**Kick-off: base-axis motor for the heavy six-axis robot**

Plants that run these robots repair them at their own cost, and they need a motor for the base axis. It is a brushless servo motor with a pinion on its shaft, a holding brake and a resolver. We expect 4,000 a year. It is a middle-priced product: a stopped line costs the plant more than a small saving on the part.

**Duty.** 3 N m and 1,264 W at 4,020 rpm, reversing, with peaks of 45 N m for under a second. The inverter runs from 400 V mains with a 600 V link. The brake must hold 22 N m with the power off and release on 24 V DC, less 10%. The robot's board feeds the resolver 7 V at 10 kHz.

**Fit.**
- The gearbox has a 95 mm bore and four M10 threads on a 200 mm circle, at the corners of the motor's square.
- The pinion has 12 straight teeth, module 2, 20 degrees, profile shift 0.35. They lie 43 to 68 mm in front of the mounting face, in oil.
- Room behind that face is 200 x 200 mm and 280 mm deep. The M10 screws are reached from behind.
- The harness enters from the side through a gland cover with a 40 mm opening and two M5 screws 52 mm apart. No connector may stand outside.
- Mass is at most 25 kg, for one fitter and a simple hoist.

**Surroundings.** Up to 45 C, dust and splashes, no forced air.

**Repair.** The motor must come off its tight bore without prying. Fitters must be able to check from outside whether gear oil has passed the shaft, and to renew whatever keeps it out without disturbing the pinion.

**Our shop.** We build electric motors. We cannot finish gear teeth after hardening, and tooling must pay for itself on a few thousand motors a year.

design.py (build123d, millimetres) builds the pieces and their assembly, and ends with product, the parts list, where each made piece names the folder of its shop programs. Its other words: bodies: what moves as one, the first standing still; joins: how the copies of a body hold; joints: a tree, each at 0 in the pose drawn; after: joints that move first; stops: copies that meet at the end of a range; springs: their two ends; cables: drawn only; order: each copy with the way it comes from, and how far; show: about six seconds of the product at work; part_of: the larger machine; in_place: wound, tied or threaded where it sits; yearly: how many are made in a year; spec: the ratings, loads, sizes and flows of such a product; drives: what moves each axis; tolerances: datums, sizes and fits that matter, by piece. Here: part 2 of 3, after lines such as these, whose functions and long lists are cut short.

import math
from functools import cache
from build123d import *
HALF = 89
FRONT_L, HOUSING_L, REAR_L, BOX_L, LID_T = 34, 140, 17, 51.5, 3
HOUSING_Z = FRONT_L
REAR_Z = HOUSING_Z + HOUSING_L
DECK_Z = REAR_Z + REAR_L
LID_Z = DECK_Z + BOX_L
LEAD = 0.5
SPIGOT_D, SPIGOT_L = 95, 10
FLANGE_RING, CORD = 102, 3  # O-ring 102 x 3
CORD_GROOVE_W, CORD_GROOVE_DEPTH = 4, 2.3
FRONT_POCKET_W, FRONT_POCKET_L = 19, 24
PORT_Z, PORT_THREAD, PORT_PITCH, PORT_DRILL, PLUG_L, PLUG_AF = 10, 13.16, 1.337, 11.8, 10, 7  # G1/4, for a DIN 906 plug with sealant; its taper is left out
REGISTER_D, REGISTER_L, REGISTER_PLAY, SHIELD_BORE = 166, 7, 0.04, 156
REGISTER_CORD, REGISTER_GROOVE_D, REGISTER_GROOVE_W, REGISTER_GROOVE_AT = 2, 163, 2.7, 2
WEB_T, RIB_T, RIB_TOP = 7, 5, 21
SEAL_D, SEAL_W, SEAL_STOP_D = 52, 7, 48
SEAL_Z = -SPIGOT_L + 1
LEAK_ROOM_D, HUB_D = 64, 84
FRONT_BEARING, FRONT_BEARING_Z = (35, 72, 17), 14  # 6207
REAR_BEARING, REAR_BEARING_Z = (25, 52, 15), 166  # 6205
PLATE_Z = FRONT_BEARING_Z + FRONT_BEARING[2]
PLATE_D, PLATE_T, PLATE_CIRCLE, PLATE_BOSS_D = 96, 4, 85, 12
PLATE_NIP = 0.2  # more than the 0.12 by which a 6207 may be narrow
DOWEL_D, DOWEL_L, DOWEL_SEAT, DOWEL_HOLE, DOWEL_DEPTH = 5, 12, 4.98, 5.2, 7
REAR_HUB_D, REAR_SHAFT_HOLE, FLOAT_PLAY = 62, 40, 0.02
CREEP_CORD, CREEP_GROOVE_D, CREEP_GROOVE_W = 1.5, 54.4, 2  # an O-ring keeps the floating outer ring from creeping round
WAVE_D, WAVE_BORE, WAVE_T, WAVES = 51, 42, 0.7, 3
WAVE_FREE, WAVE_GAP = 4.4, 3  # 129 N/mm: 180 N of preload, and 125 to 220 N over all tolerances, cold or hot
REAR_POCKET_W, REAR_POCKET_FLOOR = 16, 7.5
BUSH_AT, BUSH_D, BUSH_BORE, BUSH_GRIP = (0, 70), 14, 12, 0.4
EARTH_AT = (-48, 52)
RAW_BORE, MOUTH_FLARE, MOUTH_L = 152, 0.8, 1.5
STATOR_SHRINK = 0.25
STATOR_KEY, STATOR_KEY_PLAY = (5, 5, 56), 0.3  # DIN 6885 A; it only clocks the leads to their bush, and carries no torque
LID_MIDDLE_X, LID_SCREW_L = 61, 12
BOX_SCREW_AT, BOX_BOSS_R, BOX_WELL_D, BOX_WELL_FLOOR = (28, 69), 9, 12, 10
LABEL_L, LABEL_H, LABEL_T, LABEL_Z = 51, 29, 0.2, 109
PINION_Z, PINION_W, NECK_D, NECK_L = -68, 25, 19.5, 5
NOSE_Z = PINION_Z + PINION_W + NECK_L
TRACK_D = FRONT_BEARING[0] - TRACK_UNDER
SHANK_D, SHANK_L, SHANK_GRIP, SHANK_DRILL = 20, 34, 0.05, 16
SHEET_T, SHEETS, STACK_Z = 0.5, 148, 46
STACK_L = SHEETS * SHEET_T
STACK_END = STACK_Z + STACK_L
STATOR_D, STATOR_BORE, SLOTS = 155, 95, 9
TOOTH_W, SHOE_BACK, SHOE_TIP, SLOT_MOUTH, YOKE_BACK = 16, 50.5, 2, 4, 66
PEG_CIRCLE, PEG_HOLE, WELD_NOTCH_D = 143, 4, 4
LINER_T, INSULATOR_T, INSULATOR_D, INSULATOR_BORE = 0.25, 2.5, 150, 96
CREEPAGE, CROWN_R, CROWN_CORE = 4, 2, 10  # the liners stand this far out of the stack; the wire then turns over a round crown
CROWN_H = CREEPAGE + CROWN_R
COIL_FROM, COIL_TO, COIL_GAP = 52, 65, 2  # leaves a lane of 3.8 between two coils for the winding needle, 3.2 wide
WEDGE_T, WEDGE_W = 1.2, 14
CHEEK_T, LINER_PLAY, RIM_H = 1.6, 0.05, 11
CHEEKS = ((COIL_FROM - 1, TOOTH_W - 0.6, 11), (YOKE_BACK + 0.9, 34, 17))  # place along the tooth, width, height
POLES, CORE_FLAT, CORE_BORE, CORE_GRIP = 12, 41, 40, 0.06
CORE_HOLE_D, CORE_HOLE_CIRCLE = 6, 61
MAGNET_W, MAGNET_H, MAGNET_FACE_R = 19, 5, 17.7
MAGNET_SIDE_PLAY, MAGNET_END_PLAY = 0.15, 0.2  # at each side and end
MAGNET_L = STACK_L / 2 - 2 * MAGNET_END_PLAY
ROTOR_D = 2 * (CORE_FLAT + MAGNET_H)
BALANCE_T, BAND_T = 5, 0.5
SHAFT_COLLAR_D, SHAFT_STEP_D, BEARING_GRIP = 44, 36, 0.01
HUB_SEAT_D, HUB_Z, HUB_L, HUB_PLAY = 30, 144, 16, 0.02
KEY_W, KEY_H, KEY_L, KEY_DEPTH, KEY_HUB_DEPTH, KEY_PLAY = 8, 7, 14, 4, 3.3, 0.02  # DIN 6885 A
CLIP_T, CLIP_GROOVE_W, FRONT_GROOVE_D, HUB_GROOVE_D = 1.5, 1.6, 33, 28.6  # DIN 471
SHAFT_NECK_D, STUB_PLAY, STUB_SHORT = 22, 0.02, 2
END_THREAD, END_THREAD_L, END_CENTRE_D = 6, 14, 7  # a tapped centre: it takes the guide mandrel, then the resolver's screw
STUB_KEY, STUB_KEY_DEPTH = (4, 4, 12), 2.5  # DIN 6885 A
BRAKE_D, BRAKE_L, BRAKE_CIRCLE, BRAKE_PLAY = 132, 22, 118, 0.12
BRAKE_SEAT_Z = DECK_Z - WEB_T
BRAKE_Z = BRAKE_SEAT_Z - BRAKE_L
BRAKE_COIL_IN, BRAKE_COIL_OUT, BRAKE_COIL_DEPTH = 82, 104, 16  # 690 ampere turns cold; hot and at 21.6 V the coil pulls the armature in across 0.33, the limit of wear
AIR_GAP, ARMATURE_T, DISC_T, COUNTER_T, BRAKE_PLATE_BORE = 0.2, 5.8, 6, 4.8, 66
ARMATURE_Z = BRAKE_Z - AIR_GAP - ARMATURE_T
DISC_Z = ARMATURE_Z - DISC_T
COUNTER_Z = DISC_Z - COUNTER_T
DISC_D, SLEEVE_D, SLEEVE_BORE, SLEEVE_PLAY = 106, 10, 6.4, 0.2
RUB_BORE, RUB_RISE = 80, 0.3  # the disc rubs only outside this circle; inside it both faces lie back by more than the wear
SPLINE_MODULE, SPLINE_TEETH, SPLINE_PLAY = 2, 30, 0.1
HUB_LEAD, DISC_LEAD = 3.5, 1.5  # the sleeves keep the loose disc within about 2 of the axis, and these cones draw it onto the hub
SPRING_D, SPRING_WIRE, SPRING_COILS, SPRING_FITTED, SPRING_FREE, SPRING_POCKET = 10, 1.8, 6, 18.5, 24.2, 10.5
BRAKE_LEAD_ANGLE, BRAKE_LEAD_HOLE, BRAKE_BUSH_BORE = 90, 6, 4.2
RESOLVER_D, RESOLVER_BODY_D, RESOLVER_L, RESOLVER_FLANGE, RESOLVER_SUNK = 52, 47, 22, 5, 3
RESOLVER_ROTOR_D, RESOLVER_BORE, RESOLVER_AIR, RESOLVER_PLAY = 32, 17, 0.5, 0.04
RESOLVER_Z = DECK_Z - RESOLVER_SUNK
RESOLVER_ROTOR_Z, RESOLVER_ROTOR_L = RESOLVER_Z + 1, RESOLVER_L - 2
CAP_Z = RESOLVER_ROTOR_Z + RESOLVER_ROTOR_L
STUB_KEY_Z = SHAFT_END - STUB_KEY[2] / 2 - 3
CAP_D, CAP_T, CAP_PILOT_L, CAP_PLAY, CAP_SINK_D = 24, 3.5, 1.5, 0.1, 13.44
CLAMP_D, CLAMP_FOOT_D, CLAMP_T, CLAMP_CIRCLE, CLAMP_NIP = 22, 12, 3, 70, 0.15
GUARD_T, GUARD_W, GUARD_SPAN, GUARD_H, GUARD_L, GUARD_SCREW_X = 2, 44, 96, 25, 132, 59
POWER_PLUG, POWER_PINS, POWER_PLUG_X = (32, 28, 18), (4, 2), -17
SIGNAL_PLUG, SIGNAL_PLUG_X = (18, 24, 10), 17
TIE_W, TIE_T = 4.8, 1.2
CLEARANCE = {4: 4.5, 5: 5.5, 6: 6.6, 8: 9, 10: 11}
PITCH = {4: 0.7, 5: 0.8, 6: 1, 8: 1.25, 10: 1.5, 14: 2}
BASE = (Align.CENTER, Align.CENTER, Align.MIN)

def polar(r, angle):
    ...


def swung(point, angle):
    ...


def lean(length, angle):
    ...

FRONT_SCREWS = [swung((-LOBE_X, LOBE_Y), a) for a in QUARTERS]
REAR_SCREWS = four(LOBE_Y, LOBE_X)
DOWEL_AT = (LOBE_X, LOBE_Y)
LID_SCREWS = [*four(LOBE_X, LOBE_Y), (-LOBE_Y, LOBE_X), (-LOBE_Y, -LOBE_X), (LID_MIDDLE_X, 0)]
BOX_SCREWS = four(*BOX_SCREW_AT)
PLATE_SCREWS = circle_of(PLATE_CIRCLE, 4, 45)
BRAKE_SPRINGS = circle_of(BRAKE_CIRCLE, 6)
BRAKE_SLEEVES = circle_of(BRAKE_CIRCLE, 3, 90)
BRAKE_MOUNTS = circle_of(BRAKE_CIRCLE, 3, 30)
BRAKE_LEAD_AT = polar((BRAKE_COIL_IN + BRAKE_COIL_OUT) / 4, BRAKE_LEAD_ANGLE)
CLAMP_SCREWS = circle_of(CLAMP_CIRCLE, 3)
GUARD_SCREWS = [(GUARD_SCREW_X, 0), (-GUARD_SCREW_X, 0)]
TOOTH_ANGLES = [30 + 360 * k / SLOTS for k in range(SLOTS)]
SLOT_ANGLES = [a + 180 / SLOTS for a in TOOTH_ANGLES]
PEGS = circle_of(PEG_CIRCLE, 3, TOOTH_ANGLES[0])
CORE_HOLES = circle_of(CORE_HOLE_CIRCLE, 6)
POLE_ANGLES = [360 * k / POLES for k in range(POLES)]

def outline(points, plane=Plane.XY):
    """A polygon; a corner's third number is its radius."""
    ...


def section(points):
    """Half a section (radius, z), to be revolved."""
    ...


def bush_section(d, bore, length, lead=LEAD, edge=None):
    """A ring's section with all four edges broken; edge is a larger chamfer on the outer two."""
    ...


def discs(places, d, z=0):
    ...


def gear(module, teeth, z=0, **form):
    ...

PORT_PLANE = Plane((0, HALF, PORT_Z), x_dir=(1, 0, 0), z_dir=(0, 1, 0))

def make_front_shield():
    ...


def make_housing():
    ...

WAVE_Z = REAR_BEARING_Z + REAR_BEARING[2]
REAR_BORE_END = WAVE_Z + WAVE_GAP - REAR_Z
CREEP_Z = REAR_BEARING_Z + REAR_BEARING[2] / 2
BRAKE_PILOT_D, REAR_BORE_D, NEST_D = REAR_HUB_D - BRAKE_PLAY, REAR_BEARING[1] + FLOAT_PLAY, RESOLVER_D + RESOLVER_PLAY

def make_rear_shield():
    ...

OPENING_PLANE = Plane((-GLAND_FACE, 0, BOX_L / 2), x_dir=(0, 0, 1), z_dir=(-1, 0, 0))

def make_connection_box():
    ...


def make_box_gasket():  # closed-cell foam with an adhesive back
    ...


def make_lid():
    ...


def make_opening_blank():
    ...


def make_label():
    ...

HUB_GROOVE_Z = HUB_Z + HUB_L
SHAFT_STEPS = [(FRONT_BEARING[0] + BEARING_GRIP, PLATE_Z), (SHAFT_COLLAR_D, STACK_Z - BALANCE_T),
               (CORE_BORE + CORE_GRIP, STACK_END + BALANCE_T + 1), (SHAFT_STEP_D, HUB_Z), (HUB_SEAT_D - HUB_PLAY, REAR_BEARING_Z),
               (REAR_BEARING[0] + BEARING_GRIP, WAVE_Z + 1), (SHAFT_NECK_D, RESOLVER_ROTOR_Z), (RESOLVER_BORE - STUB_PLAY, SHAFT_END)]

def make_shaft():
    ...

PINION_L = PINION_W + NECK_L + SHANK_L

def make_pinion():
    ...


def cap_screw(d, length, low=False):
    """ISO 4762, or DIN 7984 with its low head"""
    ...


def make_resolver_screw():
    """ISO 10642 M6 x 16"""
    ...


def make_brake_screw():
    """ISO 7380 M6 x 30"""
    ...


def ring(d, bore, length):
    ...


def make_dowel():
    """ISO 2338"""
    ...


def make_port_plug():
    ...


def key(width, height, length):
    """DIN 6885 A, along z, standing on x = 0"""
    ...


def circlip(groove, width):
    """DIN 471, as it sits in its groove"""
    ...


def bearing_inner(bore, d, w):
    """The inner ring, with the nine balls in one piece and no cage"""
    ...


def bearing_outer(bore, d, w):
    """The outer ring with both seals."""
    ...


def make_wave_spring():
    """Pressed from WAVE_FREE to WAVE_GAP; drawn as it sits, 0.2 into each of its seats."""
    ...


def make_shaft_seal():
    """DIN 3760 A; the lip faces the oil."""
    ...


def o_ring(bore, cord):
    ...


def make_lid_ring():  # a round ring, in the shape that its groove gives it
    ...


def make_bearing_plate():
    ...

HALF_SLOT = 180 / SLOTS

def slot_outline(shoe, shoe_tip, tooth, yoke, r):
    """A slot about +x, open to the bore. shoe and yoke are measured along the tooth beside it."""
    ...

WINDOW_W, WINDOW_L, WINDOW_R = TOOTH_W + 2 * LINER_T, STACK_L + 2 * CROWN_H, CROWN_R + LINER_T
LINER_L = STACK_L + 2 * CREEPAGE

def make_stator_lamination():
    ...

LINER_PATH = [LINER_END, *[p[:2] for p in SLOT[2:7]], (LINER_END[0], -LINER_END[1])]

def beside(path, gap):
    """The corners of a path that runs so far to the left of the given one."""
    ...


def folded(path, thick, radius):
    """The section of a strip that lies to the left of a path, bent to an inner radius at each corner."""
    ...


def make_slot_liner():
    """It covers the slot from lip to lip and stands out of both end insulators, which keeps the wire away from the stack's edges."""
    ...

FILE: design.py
def wedge_outline():
    """A T about +x: its foot lies on the liner behind both shoes, and its blade reaches the slot's floor."""
    inner = beside(LINER_PATH, LINER_T)
    (x0, y0), (x1, y1) = inner[:2]
    toe, heel = x0 + (x1 - x0) * (WEDGE_W / 2 + y0) / (y0 - y1), x0 + WEDGE_T + 0.3
    side = [(x0, y0), (toe, -WEDGE_W / 2), (heel, -WEDGE_W / 2, 0.4), (heel, -WEDGE_T / 2, 0.6), (inner[3][0] - 0.5, -WEDGE_T / 2, 0.4)]
    return side + [(p[0], -p[1], *p[2:]) for p in reversed(side)]


def make_slot_wedge():
    """Pushed in after winding: it shuts the slot's mouth, and parts the two phases that share the slot."""
    with BuildPart() as wedge:
        extrude(outline(wedge_outline()), LINER_L)
    return wedge.part


@cache
def crown_cores():
    with BuildPart() as cores:
        with BuildSketch():
            with PolarLocations((COIL_FROM + COIL_TO) / 2, SLOTS, TOOTH_ANGLES[0]):
                RectangleRounded(CROWN_CORE, CROWN_CORE, 1.5)
        extrude(amount=CROWN_H - INSULATOR_T, taper=3)
    return cores.part


def make_end_insulator():
    slot = slot_outline(SHOE_BACK - LINER_PLAY, STATOR_BORE / 2 + SHOE_TIP - LINER_PLAY, TOOTH_W - 2 * LINER_PLAY, YOKE_BACK + LINER_PLAY, 0.5)
    (first, _, _), (last, _, _) = CHEEKS
    foot, top = TOOTH_W / 2 - 2 * LINER_PLAY, TOOTH_W / 2 - 4 * LINER_PLAY
    crown = [(foot, INSULATOR_T), (top, CROWN_H, CROWN_R), (-top, CROWN_H, CROWN_R), (-foot, INSULATOR_T)]
    with BuildPart() as insulator:
        with BuildSketch():
            Circle(INSULATOR_D / 2)
            Circle(INSULATOR_BORE / 2, mode=Mode.SUBTRACT)
            with PolarLocations(0, SLOTS, SLOT_ANGLES[0]):
                add(outline(slot), mode=Mode.SUBTRACT)
        extrude(amount=INSULATOR_T)
        # A cored crown on each tooth, between cheeks that keep the end turns on it
        for angle in TOOTH_ANGLES:
            extrude(outline(crown, Plane.YZ.rotated((0, 0, angle)).offset(first)), last - first)
        add(crown_cores(), mode=Mode.SUBTRACT)
        for place, width, height in CHEEKS:
            with BuildSketch(Plane.XY.offset(INSULATOR_T)):
                with PolarLocations(place, SLOTS, TOOTH_ANGLES[0]):
                    Rectangle(CHEEK_T, width)
            extrude(amount=height, taper=0.7)
        # The rim makes a trough behind the cheeks for the links between coils
        rim, lean_in = INSULATOR_D / 2, lean(RIM_H, 0.7)
        revolve(section([(rim - CHEEK_T, INSULATOR_T), (rim, INSULATOR_T), (rim - lean_in, INSULATOR_T + RIM_H), (rim - CHEEK_T + lean_in, INSULATOR_T + RIM_H)]), Axis.Z)
        # Pegs for the stack's holes
        extrude(discs(PEGS, PEG_HOLE - 0.3), -2, taper=3)
    return insulator.part


def coil_depth(along):
    """How thick the winding lies at so far along its tooth."""
    return lean(along, HALF_SLOT) - COIL_GAP - WINDOW_W / 2


def make_coil():
    """Round a tooth that points along x; its 41 turns are one solid"""
    with BuildPart() as coil:
        for along in (COIL_FROM, COIL_TO):
            depth = coil_depth(along)
            with BuildSketch(Plane.YZ.offset(along)):
                RectangleRounded(WINDOW_W + 2 * depth, WINDOW_L + 2 * depth, WINDOW_R + depth)
        loft(ruled=True)
        with BuildSketch(Plane.YZ):
            RectangleRounded(WINDOW_W, WINDOW_L, WINDOW_R)
        extrude(amount=STATOR_D / 2, mode=Mode.SUBTRACT)
    return coil.part


THERMISTOR, THERMISTOR_ALONG = (4, 9, 2), 58.5


def make_thermistor():
    with BuildPart() as bead:
        Box(*THERMISTOR, align=BASE)
        fillet(bead.edges().filter_by(Axis.Y).group_by(Axis.Z)[-1], 1)
    return bead.part


# Rotor: twelve poles of two magnets each

NIB = [(CORE_FLAT + rise, -MAGNET_W / 2 - MAGNET_SIDE_PLAY, 0.3) for rise in (1, 0)]
CORE_OUTLINE = [swung(p, a) for a in POLE_ANGLES for p in [*NIB, *[(x, -y, r) for x, y, r in reversed(NIB)]]]


def make_rotor_lamination():
    with BuildPart() as sheet:
        with BuildSketch():
            add(outline(CORE_OUTLINE))
            Circle(CORE_BORE / 2, mode=Mode.SUBTRACT)
            add(discs(CORE_HOLES, CORE_HOLE_D), mode=Mode.SUBTRACT)
        extrude(amount=SHEET_T)
    return sheet.part


def make_magnet():
    """A loaf that stands on x = 0; it thins toward its edges against cogging."""
    with BuildPart() as magnet:
        with BuildSketch() as sketch:
            with Locations((MAGNET_H - MAGNET_FACE_R, 0)):
                Circle(MAGNET_FACE_R)
            Rectangle(2 * MAGNET_H, MAGNET_W, align=(Align.MIN, Align.CENTER), mode=Mode.INTERSECT)
            chamfer(sketch.vertices().group_by(Axis.X)[0], 0.3)
        extrude(amount=MAGNET_L)
        chamfer(magnet.edges().filter_by(Axis.Y).group_by(Axis.X)[0], 0.2)
    return magnet.part


def make_balance_plate():
    with BuildPart() as plate:
        revolve(section(bush_section(ROTOR_D, CORE_BORE, BALANCE_T)), Axis.Z)
    return plate.part


# Holding brake: applied by springs, released by 24 V

SPRING_POCKET_DEPTH = SPRING_FITTED - AIR_GAP
SLEEVE_L = BRAKE_Z - DISC_Z
SPLINE_TIP_D = SPLINE_MODULE * (SPLINE_TEETH + 2)
DISC_TEETH = dict(thinner=-SPLINE_PLAY, tip=1.2, root=1)
DISC_BORE = SPLINE_MODULE * (SPLINE_TEETH - 2)


def make_brake_body():
    with BuildPart() as body:
        revolve(section(bush_section(BRAKE_D, REAR_HUB_D, BRAKE_L)), Axis.Z)
        add(ring(BRAKE_COIL_OUT, BRAKE_COIL_IN, BRAKE_COIL_DEPTH), mode=Mode.SUBTRACT)
        extrude(discs(BRAKE_SPRINGS, SPRING_POCKET), SPRING_POCKET_DEPTH, mode=Mode.SUBTRACT)
        extrude(discs([BRAKE_LEAD_AT], BRAKE_LEAD_HOLE), BRAKE_L, mode=Mode.SUBTRACT)
        extrude(discs(BRAKE_SLEEVES + BRAKE_MOUNTS, 6), BRAKE_L, mode=Mode.SUBTRACT)
    return body.part


def brake_plate(thick, hole):
    with BuildPart() as plate:
        with BuildSketch():
            Circle(BRAKE_D / 2 + 1)
            Circle(BRAKE_PLATE_BORE / 2, mode=Mode.SUBTRACT)
            add(discs(BRAKE_SLEEVES, hole), mode=Mode.SUBTRACT)
        extrude(amount=thick)
    return plate.part


def make_brake_armature():
    return brake_plate(ARMATURE_T, SLEEVE_D + SLEEVE_PLAY)


def make_brake_counterplate():
    return brake_plate(COUNTER_T, CLEARANCE[6])


def make_brake_sleeve():
    with BuildPart() as sleeve:
        revolve(section(bush_section(SLEEVE_D, SLEEVE_BORE, SLEEVE_L, 0.3)), Axis.Z)
    return sleeve.part


def make_brake_spring():  # the room that the coils take when fitted
    return ring(SPRING_D, SPRING_D - 2 * SPRING_WIRE, SPRING_FITTED)


def disc_outline(z=0):
    with BuildSketch(Plane.XY.offset(z)) as sketch:
        Circle(DISC_D / 2)
        add(gear(SPLINE_MODULE, SPLINE_TEETH, **DISC_TEETH), mode=Mode.SUBTRACT)
    return sketch.sketch


def make_friction_disc():
    with BuildPart() as disc:
        extrude(disc_outline(), DISC_T)
        revolve(section(bush_section(DISC_D + 2, DISC_BORE - 0.2, DISC_T, DISC_LEAD + RUB_RISE + 0.1, LEAD)), Axis.Z, mode=Mode.INTERSECT)
        for face, way in ((0, 1), (DISC_T, -1)):
            extrude(discs([(0, 0)], RUB_BORE, face), way * RUB_RISE, mode=Mode.SUBTRACT)
    return disc.part


def make_brake_hub():
    with BuildPart() as hub:
        extrude(gear(SPLINE_MODULE, SPLINE_TEETH, thinner=SPLINE_PLAY, tip=1.1), HUB_L)
        revolve(section(bush_section(SPLINE_TIP_D, HUB_SEAT_D, HUB_L, edge=HUB_LEAD)), Axis.Z, mode=Mode.INTERSECT)
        Box(HUB_SEAT_D / 2 + KEY_HUB_DEPTH, KEY_W + KEY_PLAY, HUB_L, align=(Align.MIN, Align.CENTER, Align.MIN), mode=Mode.SUBTRACT)
    return hub.part


# Resolver, guard, plugs and earth

CLAMP_FOOT = RESOLVER_FLANGE - RESOLVER_SUNK - CLAMP_NIP  # short, so that the clamp bears on the flange first
GUARD_PATH = [(-GUARD_L / 2, 0), (-GUARD_SPAN / 2, 0), (-GUARD_SPAN / 2, GUARD_H), (GUARD_SPAN / 2, GUARD_H), (GUARD_SPAN / 2, 0), (GUARD_L / 2, 0)]
GUARD_TOP = DECK_Z + GUARD_H + GUARD_T
TIE_SLOT = (TIE_W + 3, 2)
TIE_SLOTS = [(x + side * (size[0] + TIE_T) / 2, 0) for size, x in ((POWER_PLUG, POWER_PLUG_X), (SIGNAL_PLUG, SIGNAL_PLUG_X)) for side in (1, -1)]
LUG_T, LUG_L, LUG_BARREL = 0.8, 16, 4.6
EARTH_WASHER = (8, 4.3, 0.5)  # DIN 6798 A, without its teeth


def make_resolver_stator():
    bore, flange, body = RESOLVER_ROTOR_D / 2 + RESOLVER_AIR, RESOLVER_D / 2, RESOLVER_BODY_D / 2
    with BuildPart() as stator:
        revolve(section([(bore, 0), (flange, 0), (flange, RESOLVER_FLANGE), (body, RESOLVER_FLANGE), (body, RESOLVER_L), (bore, RESOLVER_L)]), Axis.Z)
    return stator.part


def make_resolver_rotor():
    width, height, _ = STUB_KEY
    with BuildPart() as rotor:
        add(ring(RESOLVER_ROTOR_D, RESOLVER_BORE, RESOLVER_ROTOR_L))
        Box(RESOLVER_BORE / 2 - STUB_KEY_DEPTH + height + 0.3, width + KEY_PLAY, RESOLVER_ROTOR_L, align=(Align.MIN, Align.CENTER, Align.MIN), mode=Mode.SUBTRACT)
    return rotor.part


def make_resolver_cap():
    """It clamps the resolver's rotor against the shaft's shoulder; its pilot stays clear of the shaft's end."""
    r, pilot, bore, sink = CAP_D / 2, (RESOLVER_BORE - CAP_PLAY) / 2, CLEARANCE[END_THREAD] / 2, CAP_SINK_D / 2
    with BuildPart() as cap:
        revolve(section([(bore, -CAP_PILOT_L), (pilot - LEAD, -CAP_PILOT_L), (pilot, LEAD - CAP_PILOT_L), (pilot, 0), (r, 0), (r, CAP_T),
                         (sink, CAP_T), (bore, CAP_T - sink + bore)]), Axis.Z)
    return cap.part


def make_resolver_clamp():
    r, foot, bore, top = CLAMP_D / 2, CLAMP_FOOT_D / 2, CLEARANCE[4] / 2, CLAMP_FOOT + CLAMP_T
    with BuildPart() as clamp:
        revolve(section([(bore, 0), (foot, 0), (foot, CLAMP_FOOT), (r, CLAMP_FOOT), (r, top), (bore, top)]), Axis.Z)
    return clamp.part


def make_resolver_guard():
    with BuildPart() as guard:
        extrude(section(folded(GUARD_PATH, GUARD_T, GUARD_T)), GUARD_W / 2, both=True)
        with BuildSketch():
            add(discs(GUARD_SCREWS, CLEARANCE[4] + 0.5))
            with Locations(*TIE_SLOTS):
                SlotOverall(*TIE_SLOT, rotation=90)
        extrude(amount=2 * GUARD_H, mode=Mode.SUBTRACT)
    return guard.part


def pins(size, across, high):
    """Where a plug's contacts lie: across it, and above the face that it lies on."""
    w, _, h = size
    return [((i + 0.5) * w / across - w / 2, (k + 0.5) * h / high) for k in range(high) for i in range(across)]


def plug(size, across, high):
    """A keyed plug that mates toward -y."""
    w, length, h = size
    with BuildPart() as part:
        Box(w, length, h, align=BASE)
        with BuildSketch(Plane.XZ.offset(length / 2)):
            with Locations(*pins(size, across, high)):
                Circle(0.3 * w / across)
        extrude(amount=-length / 3, mode=Mode.SUBTRACT)
        with Locations((0, -length / 2, h)):
            Box(3, length / 4, 1.2, align=(Align.CENTER, Align.MIN, Align.MIN))
    return part.part


def cable_tie(size):
    """Round a plug and the guard's top."""
    w, h = size[0], size[2] + GUARD_T
    with BuildPart() as tie:
        with BuildSketch(Plane.XZ):
            with Locations((0, h / 2 - GUARD_T)):
                RectangleRounded(w + 2 * TIE_T, h + 2 * TIE_T, TIE_T)
                Rectangle(w, h, mode=Mode.SUBTRACT)
            with Locations((-w / 2 - 2.5, size[2] - 2.5)):
                Rectangle(5, 5)
        extrude(amount=TIE_W / 2, both=True)
    return tie.part


def lead_bush(hole, inside):
    r, bore = (hole + BUSH_GRIP) / 2, inside / 2
    with BuildPart() as bush:
        revolve(section([(bore, 1 - WEB_T), (r - 0.4, 1 - WEB_T), (r, 2 - WEB_T), (r, 0), (r + 1.5, 0), (r + 1.5, 1.5), (bore, 1.5, 1)]), Axis.Z)
    return bush.part


def make_earth_lug():
    with BuildPart() as lug:
        with BuildSketch():
            Circle(4)
            Rectangle(LUG_L - 2, 4, align=(Align.MIN, Align.CENTER))
            Circle(2.15, mode=Mode.SUBTRACT)
        extrude(amount=LUG_T)
        with BuildSketch(Plane.YZ.offset(LUG_L)):
            with Locations((0, LUG_BARREL / 2 + 0.2)):
                Circle(LUG_BARREL / 2)
        extrude(amount=-LUG_L / 2)
    return lug.part


MOTOR = Location(Plane((0, 0, HALF), x_dir=(0, 1, 0), z_dir=(1, 0, 0)))


def at(z, place=(0, 0), angle=0, flip=False):
    """A place in the motor: so far behind the mounting face, turned about the axis, and facing the pinion if flipped."""
    return MOTOR * Location((*place, z), (0, 0, angle)) * Location((0, 0, 0), (180 * flip, 0, 0))


def end_turn(along, across=0):
    """A point on the rear end turn of the tooth that points along x."""
    return along, across, STACK_END + CROWN_H + coil_depth(along)


SHEET_PLACES = [k * SHEET_T + STACK_Z for k in range(SHEETS)]
WATCHED = TOOTH_ANGLES[:3]

if __name__ == "__main__":
    front_screw, rear_screw, plate_screw, box_screw = cap_screw(10, 30), cap_screw(8, 25), cap_screw(5, 14), cap_screw(5, 20)
    brake_screw, brake_mount_screw, clamp_screw, guard_screw = make_brake_screw(), cap_screw(6, 16), cap_screw(4, 10), cap_screw(4, 8)
    lid_screw, dowel, register_ring = cap_screw(5, LID_SCREW_L, low=True), make_dowel(), o_ring(REGISTER_GROOVE_D, REGISTER_CORD)
    stator_sheet, liner, insulator, coil, thermistor = make_stator_lamination(), make_slot_liner(), make_end_insulator(), make_coil(), make_thermistor()
    wedge, rotor_sheet, magnet, balance_plate = make_slot_wedge(), make_rotor_lamination(), make_magnet(), make_balance_plate()
    sleeve, spring, clamp = make_brake_sleeve(), make_brake_spring(), make_resolver_clamp()
    groove_middle = REGISTER_GROOVE_AT + REGISTER_GROOVE_W / 2
    assembly = Compound(children=[
        at(HOUSING_Z) * make_housing(),  # Housing-1
        at(0) * make_front_shield(),  # Front shield-1
        at(REAR_Z) * make_rear_shield(),  # Rear shield-1
        at(DECK_Z) * make_box_gasket(),  # Box gasket-1
        at(DECK_Z) * make_connection_box(),  # Connection box-1
        at(LID_Z) * make_lid(),  # Lid-1
        at(DECK_Z) * Location(OPENING_PLANE) * make_opening_blank(),  # Opening blank-1
        at(LABEL_Z, (-HALF, 0)) * Rot(0, -90, 0) * make_label(),  # Label-1
        at(0) * Location(PORT_PLANE.offset(-0.2)) * make_port_plug(),  # Port plug-1
        *[at(FRONT_POCKET_L, p, flip=True) * front_screw for p in FRONT_SCREWS],  # Front screw, thread lock
        *[at(REAR_Z + REAR_POCKET_FLOOR, p) * rear_screw for p in REAR_SCREWS],  # Rear screw, thread lock
        *[at(DECK_Z + BOX_WELL_FLOOR, p) * box_screw for p in BOX_SCREWS],  # Box screw, thread lock
        *[at(LID_Z + LID_T, p) * lid_screw for p in LID_SCREWS],  # Lid screw, thread lock
        *[at(z - DOWEL_L / 2, DOWEL_AT) * dowel for z in (HOUSING_Z, REAR_Z)],  # Dowel
        at(CORD_GROOVE_DEPTH - CORD / 2) * o_ring(FLANGE_RING, CORD),  # Flange O-ring-1
        *[at(z) * register_ring for z in (HOUSING_Z + groove_middle, REAR_Z - groove_middle)],  # Register O-ring
        at(LID_Z - CORD_GROOVE_DEPTH + CORD / 2) * make_lid_ring(),  # Lid O-ring-1
        at(SEAL_Z) * make_shaft_seal(),  # Shaft seal-1
        at(FRONT_BEARING_Z) * bearing_outer(*FRONT_BEARING),  # Front bearing outer ring-1
        at(FRONT_BEARING_Z) * bearing_inner(*FRONT_BEARING),  # Front bearing inner ring-1
        at(PLATE_Z) * make_bearing_plate(),  # Bearing plate-1
        *[at(PLATE_Z + PLATE_T, p) * plate_screw for p in PLATE_SCREWS],  # Plate screw, thread lock
        at(REAR_BEARING_Z) * bearing_outer(*REAR_BEARING),  # Rear bearing outer ring-1
        at(REAR_BEARING_Z) * bearing_inner(*REAR_BEARING),  # Rear bearing inner ring-1
        at(WAVE_Z) * make_wave_spring(),  # Wave spring-1
        at(CREEP_Z) * o_ring(REAR_BEARING[1], CREEP_CORD),  # Bearing O-ring-1
        *[at(z) * stator_sheet for z in SHEET_PLACES],  # Stator lamination
        at(STACK_Z + STACK_L / 2, polar((STATOR_D - STATOR_KEY[1]) / 2 - KEY_PLAY, TOOTH_ANGLES[0]), TOOTH_ANGLES[0]) * key(*STATOR_KEY),  # Stator key-1
        *[at(STACK_Z - CREEPAGE, angle=a) * liner for a in SLOT_ANGLES],  # Slot liner
        *[at(STACK_Z - CREEPAGE, angle=a) * wedge for a in SLOT_ANGLES],  # Slot wedge
        at(STACK_Z, angle=180, flip=True) * insulator,  # End insulator-1
        at(STACK_END) * insulator,  # End insulator-2
        *[at(STACK_Z + STACK_L / 2, angle=a) * coil for a in TOOTH_ANGLES],  # Stator coil
        *[at(0, angle=a) * Location(end_turn(THERMISTOR_ALONG), (0, -HALF_SLOT, 0)) * thermistor for a in WATCHED],  # Thermistor
        at(0) * make_shaft(),  # Shaft-1
        at(PINION_Z) * make_pinion(),  # Pinion-1
        at(FRONT_BEARING_Z - CLIP_T) * circlip(FRONT_GROOVE_D, 3.9),  # Bearing circlip-1
        *[at(z) * balance_plate for z in (STACK_Z - BALANCE_T, STACK_END)],  # Balance plate
        *[at(z) * rotor_sheet for z in SHEET_PLACES],  # Rotor lamination
        *[at(z + MAGNET_END_PLAY, polar(CORE_FLAT, a), a) * magnet for z in (STACK_Z, STACK_Z + STACK_L / 2) for a in POLE_ANGLES],  # Rotor magnet
        at(STACK_Z - BALANCE_T) * ring(ROTOR_D + 2 * BAND_T, ROTOR_D, STACK_L + 2 * BALANCE_T),  # Rotor band-1
        at(HUB_Z + HUB_L / 2, (HUB_SEAT_D / 2 - KEY_DEPTH, 0)) * key(KEY_W, KEY_H, KEY_L),  # Hub key-1
        at(HUB_Z) * make_brake_hub(),  # Brake hub-1
        at(HUB_GROOVE_Z) * circlip(HUB_GROOVE_D, 3.5),  # Hub circlip-1
        at(DISC_Z) * make_friction_disc(),  # Friction disc-1
        at(BRAKE_Z) * make_brake_body(),  # Brake body-1
        at(BRAKE_Z + 1) * ring(BRAKE_COIL_OUT - 0.2, BRAKE_COIL_IN + 0.2, BRAKE_COIL_DEPTH - 1),  # Brake coil-1
        *[at(BRAKE_Z - AIR_GAP, p) * spring for p in BRAKE_SPRINGS],  # Brake spring
        at(ARMATURE_Z) * make_brake_armature(),  # Brake armature-1
        *[at(DISC_Z, p) * sleeve for p in BRAKE_SLEEVES],  # Brake sleeve
        at(COUNTER_Z) * make_brake_counterplate(),  # Brake counterplate-1
        *[at(COUNTER_Z, p, flip=True) * brake_screw for p in BRAKE_SLEEVES],  # Brake screw, thread lock
        *[at(DECK_Z, p) * brake_mount_screw for p in BRAKE_MOUNTS],  # Brake mounting screw, thread lock
        at(STUB_KEY_Z, (RESOLVER_BORE / 2 - STUB_KEY_DEPTH, 0)) * key(*STUB_KEY),  # Resolver key-1
        at(RESOLVER_ROTOR_Z) * make_resolver_rotor(),  # Resolver rotor-1
        at(CAP_Z) * make_resolver_cap(),  # Resolver cap-1
        at(CAP_Z + CAP_T) * make_resolver_screw(),  # Resolver screw, thread lock-1
        at(RESOLVER_Z) * make_resolver_stator(),  # Resolver stator-1
        *[at(DECK_Z + CLAMP_NIP, p) * clamp for p in CLAMP_SCREWS],  # Resolver clamp
        *[at(DECK_Z + CLAMP_NIP + CLAMP_FOOT + CLAMP_T, p) * clamp_screw for p in CLAMP_SCREWS],  # Clamp screw, thread lock
        at(DECK_Z) * make_resolver_guard(),  # Resolver guard-1
        *[at(DECK_Z + GUARD_T, p) * guard_screw for p in GUARD_SCREWS],  # Guard screw, thread lock
        at(GUARD_TOP, (POWER_PLUG_X, 0)) * plug(POWER_PLUG, *POWER_PINS),  # Power plug-1
        at(GUARD_TOP, (POWER_PLUG_X, 0)) * cable_tie(POWER_PLUG),  # Power plug tie-1
        at(GUARD_TOP, (SIGNAL_PLUG_X, 0), 180) * plug(SIGNAL_PLUG, 3, 2),  # Signal plug-1
        at(GUARD_TOP, (SIGNAL_PLUG_X, 0), 180) * cable_tie(SIGNAL_PLUG),  # Signal plug tie-1
        at(DECK_Z, BUSH_AT) * lead_bush(BUSH_D, BUSH_BORE),  # Lead bush-1
        at(DECK_Z, BRAKE_LEAD_AT) * lead_bush(BRAKE_LEAD_HOLE, BRAKE_BUSH_BORE),  # Brake lead bush-1
        at(DECK_Z, EARTH_AT) * make_earth_lug(),  # Earth lug-1
        at(DECK_Z + LUG_T, EARTH_AT) * ring(*EARTH_WASHER),  # Earth washer-1
        at(DECK_Z + LUG_T + EARTH_WASHER[2], EARTH_AT) * guard_screw,  # Earth screw-1
    ])


def world(x, y, z):
    return [z, x, y + HALF]


def copies(name, count):
    return [f"{name}-{k + 1}" for k in range(count)]


def put(names, way, travel):
    return {"put": [names] if isinstance(names, str) else names, "from": way, "travel": travel}


def each(names, way, travel):
    return [put(name, way, travel) for name in names]


def made(folder, material, finish, **more):
    return {"folder": folder, "material": material, "finish": finish, **more}


def bought(name, material, finish, grams, **more):
    return {"bought": name, "material": material, "finish": finish, "grams": grams, **more}


def lead(d, colour, points):
    """A wire on the frame through points about the motor's axis."""
    spots = [Vector(*world(*p)) for p in points]
    steps = [(b - a).normalized() for a, b in zip(spots, spots[1:])]
    ways = [(a + b).normalized() for a, b in zip([steps[0], *steps], [*steps, steps[-1]])]
    return {"d": d, "finish": f"{colour} plastic", "through": [["frame", [round(v, 2) for v in p], [round(v, 3) for v in w]] for p, w in zip(spots, ways)]}


def spot(r, angle, z):
    return (*polar(r, angle), z)


def on_coil(k, along, across, rise=0):
    x, y, z = end_turn(along, across)
    return swung((x, y, z + rise), TOOTH_ANGLES[k])


def through_bush(x, y):
    return [(BUSH_AT[0] + x, BUSH_AT[1] + y, z) for z in (REAR_Z - 2, BRAKE_SEAT_Z, DECK_Z + 4)]


def into_power_plug(pin):
    x, z = pins(POWER_PLUG, *POWER_PINS)[pin - 1]
    return [(POWER_PLUG_X + x, POWER_PLUG[1] / 2 + back, GUARD_TOP + z) for back in (10, 0)]


def over_to_plug(start, pin):
    """A quarter turn from a wire that comes up through the deck into a pin of the power plug."""
    (x, y, z), end = start, into_power_plug(pin)
    turn = [polar(1, a) for a in (30, 60)]
    return [(x + (end[0][0] - x) * k / 3, end[0][1] + (y - end[0][1]) * c, z + (end[0][2] - z) * s) for k, (c, s) in enumerate(turn, 1)] + end


def to_bush_and_plug(points, x, y, pin):
    return [*points, *through_bush(x, y), *over_to_plug(through_bush(x, y)[-1], pin)]


def coil_end(k, side, z):
    """Where a wire leaves the back of a coil, beside its cheek."""
    return swung((COIL_TO, side * (CHEEKS[1][1] / 2 + 1.5), z), TOOTH_ANGLES[k])


def link(k):
    """From a coil to the next of its phase: out between the cheeks and along the trough, at that phase's own level."""
    z, start = STACK_END + CREEPAGE + 1.6 + k % 3 * (LINK_D + 0.2), TOOTH_ANGLES[k]
    arc = [(TROUGH_R - 1.2, 23), *[(TROUGH_R, a) for a in range(32, 89, 14)], (TROUGH_R - 1.2, 97)]
    return [coil_end(k, 1, z), *[spot(r, start + a, z) for r, a in arc], coil_end(k + 3, -1, z)]


LINK_D, TROUGH_R = 2.5, 71.7  # the wire in a glass sleeve; the impregnating resin sets it fast in the trough
STAR_ALONG, BEAD = COIL_FROM + 2, THERMISTOR[1] / 2

# The robot's controller supplies and fuses everything through the two plugs; its stop circuit cuts the inverter and the brake's 24 V.
# Inverter, 3 x 400 V from a 600 V link, 2.1 A rated, 33 A for under a second: power plug (41 A a contact) 6, 7, 8 -> 2.5 mm2 -> three coils in series a phase -> star.
# Brake output, 24 V DC, 1.2 A: power plug 2 (+) and 5 (-) -> brake coil.   Earth: power plug 1 -> lug on the rear shield.
# Thermistor input, 2.5 V: power plug 3 and 4 -> three PTC in series.
# Measuring board, 7 V 10 kHz: signal plug -> three shielded pairs (excitation, sine, cosine) -> resolver; each pair is one cable
CABLES = [
    lead(3.2, "red", to_bush_and_plug([spot(63.5, 42, 135), spot(67.5, 48.5, 138), spot(70.5, 57, 142), spot(71, 74, 149), spot(70.8, 84.5, 159)], 3.5, 0.3, 8)),
    lead(3.2, "white", to_bush_and_plug([spot(63.5, 84, 133.5), spot(67.5, 86.5, 139.5), spot(70.3, 88.5, 148), spot(70.3, 89.5, 159)], 0, 0.3, 7)),
    lead(3.2, "black", to_bush_and_plug([spot(63.5, 96, 133.5), spot(67.5, 94.3, 139.5), spot(70.4, 93, 148), spot(70.4, 92.9, 159)], -3.5, 0.3, 6)),
    *[lead(LINK_D, "#e8dfc0", link(k)) for k in range(6)],
    *[lead(LINK_D, "#e8dfc0", [on_coil(k, STAR_ALONG, 2), spot(STAR_ALONG, SLOT_ANGLES[k], end_turn(STAR_ALONG)[2]), on_coil(k + 1, STAR_ALONG, -2)]) for k in (6, 7)],
    *[lead(1, "blue", [on_coil(k, THERMISTOR_ALONG, BEAD, 1), spot(THERMISTOR_ALONG - 1, SLOT_ANGLES[k], end_turn(THERMISTOR_ALONG)[2]), on_coil(k + 1, THERMISTOR_ALONG, -BEAD, 1)]) for k in (0, 1)],
    lead(1, "blue", to_bush_and_plug([on_coil(0, THERMISTOR_ALONG, -BEAD, 1), spot(62, 15, 137.5), spot(70, 13, 137.5), spot(74.5, 23, 139), spot(74.5, 37, 140.5), spot(74.5, 54, 143), spot(74.5, 72, 148), spot(74, 86, 159)], 1, 4, 4)),
    lead(1, "blue", to_bush_and_plug([on_coil(2, THERMISTOR_ALONG, BEAD, 1), spot(62, 125, 137.5), spot(70, 127, 138), spot(74.5, 116, 141), spot(74.5, 101, 148), spot(74, 93, 159)], -1, 4, 3)),
    *[lead(1.6, colour, [*(rise := [(BRAKE_LEAD_AT[0] + x, BRAKE_LEAD_AT[1], z) for z in (BRAKE_Z + BRAKE_COIL_DEPTH, BRAKE_SEAT_Z, DECK_Z + 4)]), *over_to_plug(rise[-1], pin)])
      for colour, x, pin in (("yellow", 1, 2), ("brown", -1, 5))],
    lead(3.2, "green", [(EARTH_AT[0] + LUG_L, EARTH_AT[1], DECK_Z + 2.5), (-28, 52, 194.2), (-23.5, 52, 197), (-20.5, 51.5, 201.5), (-20, 50, 207.5), (-22, 45, 215.5), (-26, 36, 221), *into_power_plug(1)]),
    *[lead(2.6, "grey", [spot(RESOLVER_BODY_D / 2, angle, DECK_Z + 11), spot(36, angle, DECK_Z + 11), *[(SIGNAL_PLUG_X + x, y, z) for y, z in ((-41, 203), (-46, 206.5), (-48, 212.5), (-46, 218.5), (-40, 222.3), (-30, GUARD_TOP + 5), (-SIGNAL_PLUG[1] / 2, GUARD_TOP + 5))]])
      for (x, _), angle in zip(pins(SIGNAL_PLUG, 3, 1), (284, 294, 304))],
]

FRONT, REAR, UP, SIDE = [-1, 0, 0], [1, 0, 0], [0, 0, 1], [0, -1, 0]
PAINT = "#dfe1d4 paint"
STATOR_SHEETS, ROTOR_SHEETS = copies("Stator lamination", SHEETS), copies("Rotor lamination", SHEETS)
LINERS, WEDGES, COILS, MAGNETS = copies("Slot liner", SLOTS), copies("Slot wedge", SLOTS), copies("Stator coil", SLOTS), copies("Rotor magnet", 2 * POLES)
RESOLVER = "brushless resolver, size 21, frameless, keyed bore, 7 V 10 kHz"


def limits(datums, *features):
    return {"general": "ISO 2768-mK", "datums": datums, "features": list(features)}


def fit(d, z, size, **more):
    """A round face about the piece's axis, on the side away from its keyways."""
    return {"at": [-d / 2, 0, z], "size": size, **more}


def level(r, z, place):
    """A flat face, so far either way from datum A."""
    return {"at": [0, -r, z], "place": place}


REGISTER_LANDS = (REGISTER_GROOVE_AT - 1, REGISTER_GROOVE_AT + REGISTER_GROOVE_W + 1)
TOLERANCES = {
    # Bearing floor, hub face and register are turned in one chucking: the plate's nip is 0.04 to 0.24 on any 6207
    "Front shield": limits([[0, -FRONT_BEARING[1] / 2 + 2, FRONT_BEARING_Z], [-FRONT_BEARING[1] / 2, 0, PLATE_Z - 5]],
                           fit(FRONT_BEARING[1], PLATE_Z - 5, "JS6", ra=0.8), fit(SPIGOT_D, -SPIGOT_L / 2, "h6", position=0.04), fit(SEAL_D, SEAL_Z + SEAL_W / 2, "H8", position=0.05, ra=1.6),
                           *[fit(REGISTER_D - REGISTER_PLAY, FRONT_L + z, "h6", position=0.04) for z in REGISTER_LANDS], fit(REGISTER_GROOVE_D, FRONT_L + REGISTER_GROOVE_AT + 1, "h9"),
                           level(HUB_D / 2 - 2, PLATE_Z - PLATE_NIP, 0.04), level(HALF - 3, FRONT_L, 0.04), level(70, 0, 0.1)),
    # The stack's shrink is 0.18 to 0.34
    "Housing": limits([[0, 3 - HALF, 0], [-REGISTER_D / 2, 0, REGISTER_L / 2]],
                      *[fit(REGISTER_D, z, "H7", position=0.04) for z in (REGISTER_L / 2, HOUSING_L - REGISTER_L / 2)],
                      fit(STATOR_D - STATOR_SHRINK, HOUSING_L / 2, "JS7", position=0.04), level(HALF - 3, HOUSING_L, 0.06), level(RAW_BORE / 2 + 0.7, STACK_Z - HOUSING_Z, 0.1)),
    "Stator lamination": limits([[0, 3 - STATOR_D / 2, 0], [-STATOR_D / 2, 0, SHEET_T / 2]], fit(STATOR_D, SHEET_T / 2, [-0.05, 0.07])),
    # The die's bore punch is ground to this band, as the core's grip on the shaft carries all the torque: 0.017 to 0.108 tight
    "Rotor lamination": limits([[0, -CORE_BORE / 2 - 5, 0], [-CORE_BORE / 2, 0, SHEET_T / 2]], fit(CORE_BORE, SHEET_T / 2, [-0.04, 0.035])),
    "Rear shield": limits([[0, 3 - HALF, 0], [(REGISTER_PLAY - REGISTER_D) / 2, 0, -1]],
                          *[fit(REGISTER_D - REGISTER_PLAY, -z, "h6") for z in REGISTER_LANDS], fit(REGISTER_GROOVE_D, -REGISTER_GROOVE_AT - 1, "h9"),
                          fit(REAR_BORE_D, REAR_BORE_END - 5, "JS6", position=0.02, ra=0.8), fit(CREEP_GROOVE_D, CREEP_Z - REAR_Z, "H9"),
                          fit(BRAKE_PILOT_D, 0, "js8"), fit(NEST_D, REAR_L - 1.5, "H7", position=0.04),
                          level(REAR_BORE_D / 2 - 3, REAR_BORE_END, 0.05), level(NEST_D / 2 - 3, RESOLVER_Z - REAR_Z, 0.04), level(45, REAR_L, 0.04)),
    "Shaft": limits([[0, 2 - SHAFT_COLLAR_D / 2, PLATE_Z], [-SHAFT_STEPS[0][0] / 2, 0, PLATE_Z - 5]],
                    fit(SHAFT_STEPS[0][0], PLATE_Z - 5, "js5", ra=0.4), fit(TRACK_D, SEAL_Z, "js7", position=0.02, ra=0.4), fit(SHANK_D, NOSE_Z + SHANK_L / 2, "H6", position=0.02),
                    *[fit(d, end - 8, size, position=0.02) for (d, end), size in zip([SHAFT_STEPS[k] for k in (2, 4, 5, 7)], ("js6", "h6", "js5", "h6"))],
                    level(HUB_SEAT_D / 2 - 1.5, REAR_BEARING_Z, 0.06), level(SHAFT_NECK_D / 2 - 1.5, RESOLVER_ROTOR_Z, 0.1)),
    # The shank is 0.03 to 0.055 tight
    "Pinion": limits([[0, 5 - SHANK_D / 2, PINION_L], [-(SHANK_D + SHANK_GRIP) / 2, 0, PINION_L - 15]], fit(SHANK_D + SHANK_GRIP, PINION_L - 15, "js5", ra=0.4)),
    # Sleeve less disc and armature: the brake's gap is 0.2 within 0.09
    "Brake sleeve": limits([[0, 1 - SLEEVE_D / 2, 0]], level(SLEEVE_D / 2 - 1, SLEEVE_L, 0.03), fit(SLEEVE_D, SLEEVE_L / 2, "h8")),
    "Friction disc": limits([[0, 5 - DISC_D / 2, 0]], level(DISC_D / 2 - 5, DISC_T, 0.04)),
    "Brake armature": limits([[0, 15 - BRAKE_D / 2, 0]], level(BRAKE_D / 2 - 15, ARMATURE_T, 0.02)),
    "Brake body": limits([[0, -REAR_HUB_D / 2 - 5, BRAKE_L]], fit(REAR_HUB_D, BRAKE_L / 2, "H8")),
    "Brake hub": limits([[0, -HUB_SEAT_D / 2 - 5, 0]], fit(HUB_SEAT_D, HUB_L / 2, "H7")),
    "Balance plate": limits([[0, -CORE_BORE / 2 - 5, 0]], fit(CORE_BORE, BALANCE_T / 2, "H7")),
}

product = {
    "name": "Robot servo motor with pinion",
    "yearly": 4000,
    "part_of": "six-axis industrial robot",
    "pieces": {
        "Housing": made("housing", "aluminium 6063-T6", PAINT),
        "Front shield": made("front_shield", "aluminium A356", PAINT),
        "Rear shield": made("rear_shield", "aluminium A356", PAINT),
        "Connection box": made("connection_box", "aluminium A356", PAINT),
        "Lid": made("lid", "aluminium 5052-H32", PAINT),
        "Box gasket": made("box_gasket", "foam", "black rubber"),
        "Opening blank": made("opening_blank", "PET", "#dfe1d4 plastic"),
        "Label": made("label", "PET", "#f4f4f4 plastic"),
        "Bearing plate": made("bearing_plate", "mild steel S235", "zinc steel"),
        "Stator lamination": made("stator_lamination", "electrical steel M400-50A", "steel"),
        "Slot liner": made("slot_liner", "PET", "#efe6c8 plastic"),
        "Slot wedge": made("slot_wedge", "PBT-GF30 V0", "#d9c9a0 plastic"),
        "End insulator": made("end_insulator", "PBT-GF30 V0", "black plastic"),
        "Shaft": made("shaft", "alloy steel 42CrMo4", "steel"),
        "Pinion": made("pinion", "case-hardening steel 16MnCr5", "steel"),
        "Balance plate": made("balance_plate", "brass C360", "brass"),
        "Rotor lamination": made("rotor_lamination", "electrical steel M400-50A", "steel"),
        "Brake hub": made("brake_hub", "steel C45", "steel"),
        "Friction disc": made("friction_disc", "bakelite", "#4a3b2c plastic"),  # phenolic resin with friction fillers
        "Brake body": made("brake_body", "mild steel S235", "zinc steel"),
        "Brake armature": made("brake_armature", "mild steel S235", "blackened steel"),
        "Brake counterplate": made("brake_counterplate", "mild steel S235", "blackened steel"),
        "Brake sleeve": made("brake_sleeve", "free-cutting steel 11SMnPb30", "steel"),
        "Brake spring": made("brake_spring", "spring steel", "steel"),
        "Resolver clamp": made("resolver_clamp", "free-cutting steel 11SMnPb30", "zinc steel"),
        "Resolver cap": made("resolver_cap", "free-cutting steel 11SMnPb30", "zinc steel"),
        "Resolver guard": made("resolver_guard", "galvanised steel DX51D", "zinc steel"),
        "Front screw, thread lock": {"bought": "ISO4762 M10x30", "finish": PAINT},
        "Rear screw, thread lock": {"bought": "ISO4762 M8x25", "finish": PAINT},
        "Box screw, thread lock": {"bought": "ISO4762 M5x20"},
        "Plate screw, thread lock": {"bought": "ISO4762 M5x14"},
        "Brake screw, thread lock": {"bought": "ISO7380 M6x30"},
        "Brake mounting screw, thread lock": {"bought": "ISO4762 M6x16"},
        "Clamp screw, thread lock": {"bought": "ISO4762 M4x10"},
        "Guard screw, thread lock": {"bought": "ISO4762 M4x8"},
        "Earth screw": {"bought": "ISO4762 M4x8"},
        "Resolver screw, thread lock": {"bought": "ISO10642 M6x16"},
        "Lid screw, thread lock": bought("low head socket screw DIN 7984 M5x12", "steel", PAINT, 2.7, threads=[{"male": True, "d": 5, "pitch": PITCH[5], "from": [0, 0, 0], "to": [0, 0, -LID_SCREW_L]}]),
        "Dowel": {"bought": "ISO2338 5x12"},
        "Port plug": bought("socket plug DIN 906 1/4", "steel", PAINT, 9, threads=[{"male": True, "d": PORT_THREAD, "pitch": PORT_PITCH, "from": [0, 0, 0], "to": [0, 0, -PLUG_L]}]),
        "Flange O-ring": {"bought": "ORING 102x3", "material": "rubber NBR"},
        "Register O-ring": {"bought": "ORING 163x2", "material": "rubber NBR"},
        "Bearing O-ring": {"bought": "ORING 52x1.5", "material": "rubber FKM"},
        "Lid O-ring": bought("O-ring 169.5 x 3, laid into its groove", "rubber NBR", "black rubber", 5),
        "Shaft seal": bought("radial shaft seal DIN 3760 A 35 x 52 x 7 FKM", "rubber FKM", "#6b3f2a rubber", 14),
        "Front bearing outer ring": bought("ball bearing 6207-2RS, 35 x 72 x 17", "bearing steel", "steel", 135),
        "Front bearing inner ring": bought("ball bearing 6207-2RS, 35 x 72 x 17", "bearing steel", "steel", 155),
        "Rear bearing outer ring": bought("ball bearing 6205-2RS, 25 x 52 x 15", "bearing steel", "steel", 62),
        "Rear bearing inner ring": bought("ball bearing 6205-2RS, 25 x 52 x 15", "bearing steel", "steel", 68),
        "Wave spring": bought(f"wave spring washer {WAVE_D} x {WAVE_BORE} x {WAVE_T} for bearing 6205, free height {WAVE_FREE}, 180 N at {WAVE_GAP}", "spring steel", "blackened steel", 3.6, flexible=True),
        "Bearing circlip": bought("circlip DIN 471 35 x 1.5", "spring steel", "blackened steel", 4, flexible=True),
        "Hub circlip": bought("circlip DIN 471 30 x 1.5", "spring steel", "blackened steel", 3, flexible=True),
        "Hub key": bought("parallel key DIN 6885 A 8 x 7 x 14", "steel", "steel", 5),
        "Resolver key": bought("parallel key DIN 6885 A 4 x 4 x 12", "steel", "steel", 1.4),
        "Stator key": bought("parallel key DIN 6885 A 5 x 5 x 56", "steel", "steel", 11),
        "Stator coil": bought("enamelled copper wire 1.5 mm, grade 2, class H, 41 turns", "copper", "copper", 153),
        "Thermistor": bought("PTC thermistor 130 C, DIN 44081", "ceramic", "blue plastic", 0.2),  # trips at what the polyester liners bear
        "Rotor magnet": bought("NdFeB magnet N38UH, loaf 19 x 5 x 36.6", "NdFeB", "nickel", 22),
        "Rotor band": bought("glass banding tape with epoxy resin", "glass fibre", "#c9b870 plastic", 22),
        "Brake coil": bought("potted electromagnet coil 24 V 29 W for a holding brake of 22 N m", "copper", "copper", 280),  # wound to order
        "Resolver stator": bought(RESOLVER, "steel", "steel", 150),
        "Resolver rotor": bought(RESOLVER, "steel", "steel", 75),
        "Power plug": bought("keyed crimp plug, 8 poles, 1000 V 41 A", "PA6-GF30 V0", "white plastic", 30),
        "Signal plug": bought("keyed crimp plug, 6 poles, 250 V 5 A", "PA6", "white plastic", 5),
        "Power plug tie": bought("cable tie 4.8 x 160", "PA6", "black plastic", 1, flexible=True),
        "Signal plug tie": bought("cable tie 4.8 x 160", "PA6", "black plastic", 1, flexible=True),
        "Lead bush": bought("cable grommet for a hole of 14", "rubber EPDM", "black rubber", 1),
        "Brake lead bush": bought("cable grommet for a hole of 6", "rubber EPDM", "black rubber", 0.2),
        "Earth washer": bought("serrated lock washer DIN 6798 A 4.3", "spring steel", "zinc steel", 0.1),
        "Earth lug": bought("insulated ring terminal DIN 46237 4-2.5", "copper", "tin", 1),
    },
    "bodies": {
        "frame": ["Housing-1"],
        # The friction disc turns with the hub, and also floats along its teeth when the brake lets go
        "rotor": ["Shaft-1", "Pinion-1", "Bearing circlip-1", "Front bearing inner ring-1", "Rear bearing inner ring-1", *copies("Balance plate", 2), *ROTOR_SHEETS, *MAGNETS,
                  "Rotor band-1", "Hub key-1", "Brake hub-1", "Hub circlip-1", "Friction disc-1", "Resolver key-1", "Resolver rotor-1", "Resolver cap-1", "Resolver screw, thread lock-1"],
        "armature": ["Brake armature-1"],
    },
    "joins": [
        # The stator's sheets are laser welded along their notches
        *[[a, b, "weld"] for a, b in zip(STATOR_SHEETS, STATOR_SHEETS[1:])],
        # The housing is warmed to 160 C and shrunk over the stack, not pressed
        *[[sheet, "Housing-1", "press"] for sheet in STATOR_SHEETS],
        # The coils are wound round the insulators; impregnating resin then bonds key, liners, wedges, insulators, coils and thermistors to all that they touch
        *[[liner, coil, "glue"] for liner, coil in zip(LINERS, COILS)],
        *[[wedge, liner, "glue"] for wedge, liner in zip(WEDGES, LINERS)],
        ["Stator key-1", STATOR_SHEETS[SHEETS // 2], "glue"],
        ["End insulator-1", STATOR_SHEETS[0], "glue"], ["End insulator-2", STATOR_SHEETS[-1], "glue"],
        *[[coil, end, "tie"] for coil in COILS for end in copies("End insulator", 2)],
        *[[bead, coil, "glue"] for bead, coil in zip(copies("Thermistor", 3), COILS)],
        # The rotor's sheets have a bonding varnish, and are baked into one core on pins through their six holes
        *[[a, b, "glue"] for a, b in zip(ROTOR_SHEETS, ROTOR_SHEETS[1:])],
        *[[name, "Shaft-1", "press"] for name in ("Pinion-1", "Front bearing inner ring-1", "Rear bearing inner ring-1", *copies("Balance plate", 2), *ROTOR_SHEETS)],
        # Each magnet is glued to all the sheets under it, and the band's resin to the magnets too
        *[[magnet, ROTOR_SHEETS[(1 + 2 * (k // POLES)) * SHEETS // 4], "glue"] for k, magnet in enumerate(MAGNETS)],
        *[["Rotor band-1", plate, "glue"] for plate in copies("Balance plate", 2)],
        ["Bearing circlip-1", "Shaft-1", "snap"], ["Hub circlip-1", "Shaft-1", "snap"],
        ["Brake coil-1", "Brake body-1", "glue"],
        ["Shaft seal-1", "Front shield-1", "press"],
        ["Flange O-ring-1", "Front shield-1", "press"],  # stretched into its groove with grease
        ["Lead bush-1", "Rear shield-1", "press"], ["Brake lead bush-1", "Rear shield-1", "press"],
        ["Dowel-1", "Housing-1", "press"], ["Dowel-2", "Housing-1", "press"],
        *[[f"{kind} plug tie-1", name, "tie"] for kind in ("Power", "Signal") for name in (f"{kind} plug-1", "Resolver guard-1")],
        ["Box gasket-1", "Rear shield-1", "glue"], ["Opening blank-1", "Connection box-1", "glue"], ["Label-1", "Housing-1", "glue"],
    ],
    "joints": [
        # The brake coil pulls the armature through its range; the springs bring it back
        {"name": "brake", "type": "slide", "on": "frame", "moves": "armature", "at": world(0, 0, ARMATURE_Z), "axis": REAR, "range": [0, AIR_GAP]},
        {"name": "shaft", "type": "hinge", "on": "frame", "moves": "rotor", "at": world(0, 0, FRONT_BEARING_Z), "axis": REAR, "after": {"brake": AIR_GAP}},
    ],
    "stops": [
        {"joint": "brake", "at": 0, "between": ["Brake armature-1", "Friction disc-1"]},
        {"joint": "brake", "at": AIR_GAP, "between": ["Brake armature-1", "Brake body-1"]},
    ],
    "springs": [{"copy": name, "from": ["frame", world(*p, BRAKE_Z + SPRING_POCKET_DEPTH)], "to": ["armature", world(*p, BRAKE_Z - AIR_GAP)]}
                for name, p in zip(copies("Brake spring", 6), BRAKE_SPRINGS)],
    # Rated 1,264 W at 3 N m and 4,020 rpm; the peak at 33 A is an estimate for this winding
    "drives": [{"joint": "shaft", "by": ["Stator coil-1", "Rotor magnet-1"], "rated": 3, "peak": 45, "speed": 4020 * 6, "brake": True}],
    "cables": CABLES,
    "order": [
        put("Housing-1", UP, 200),
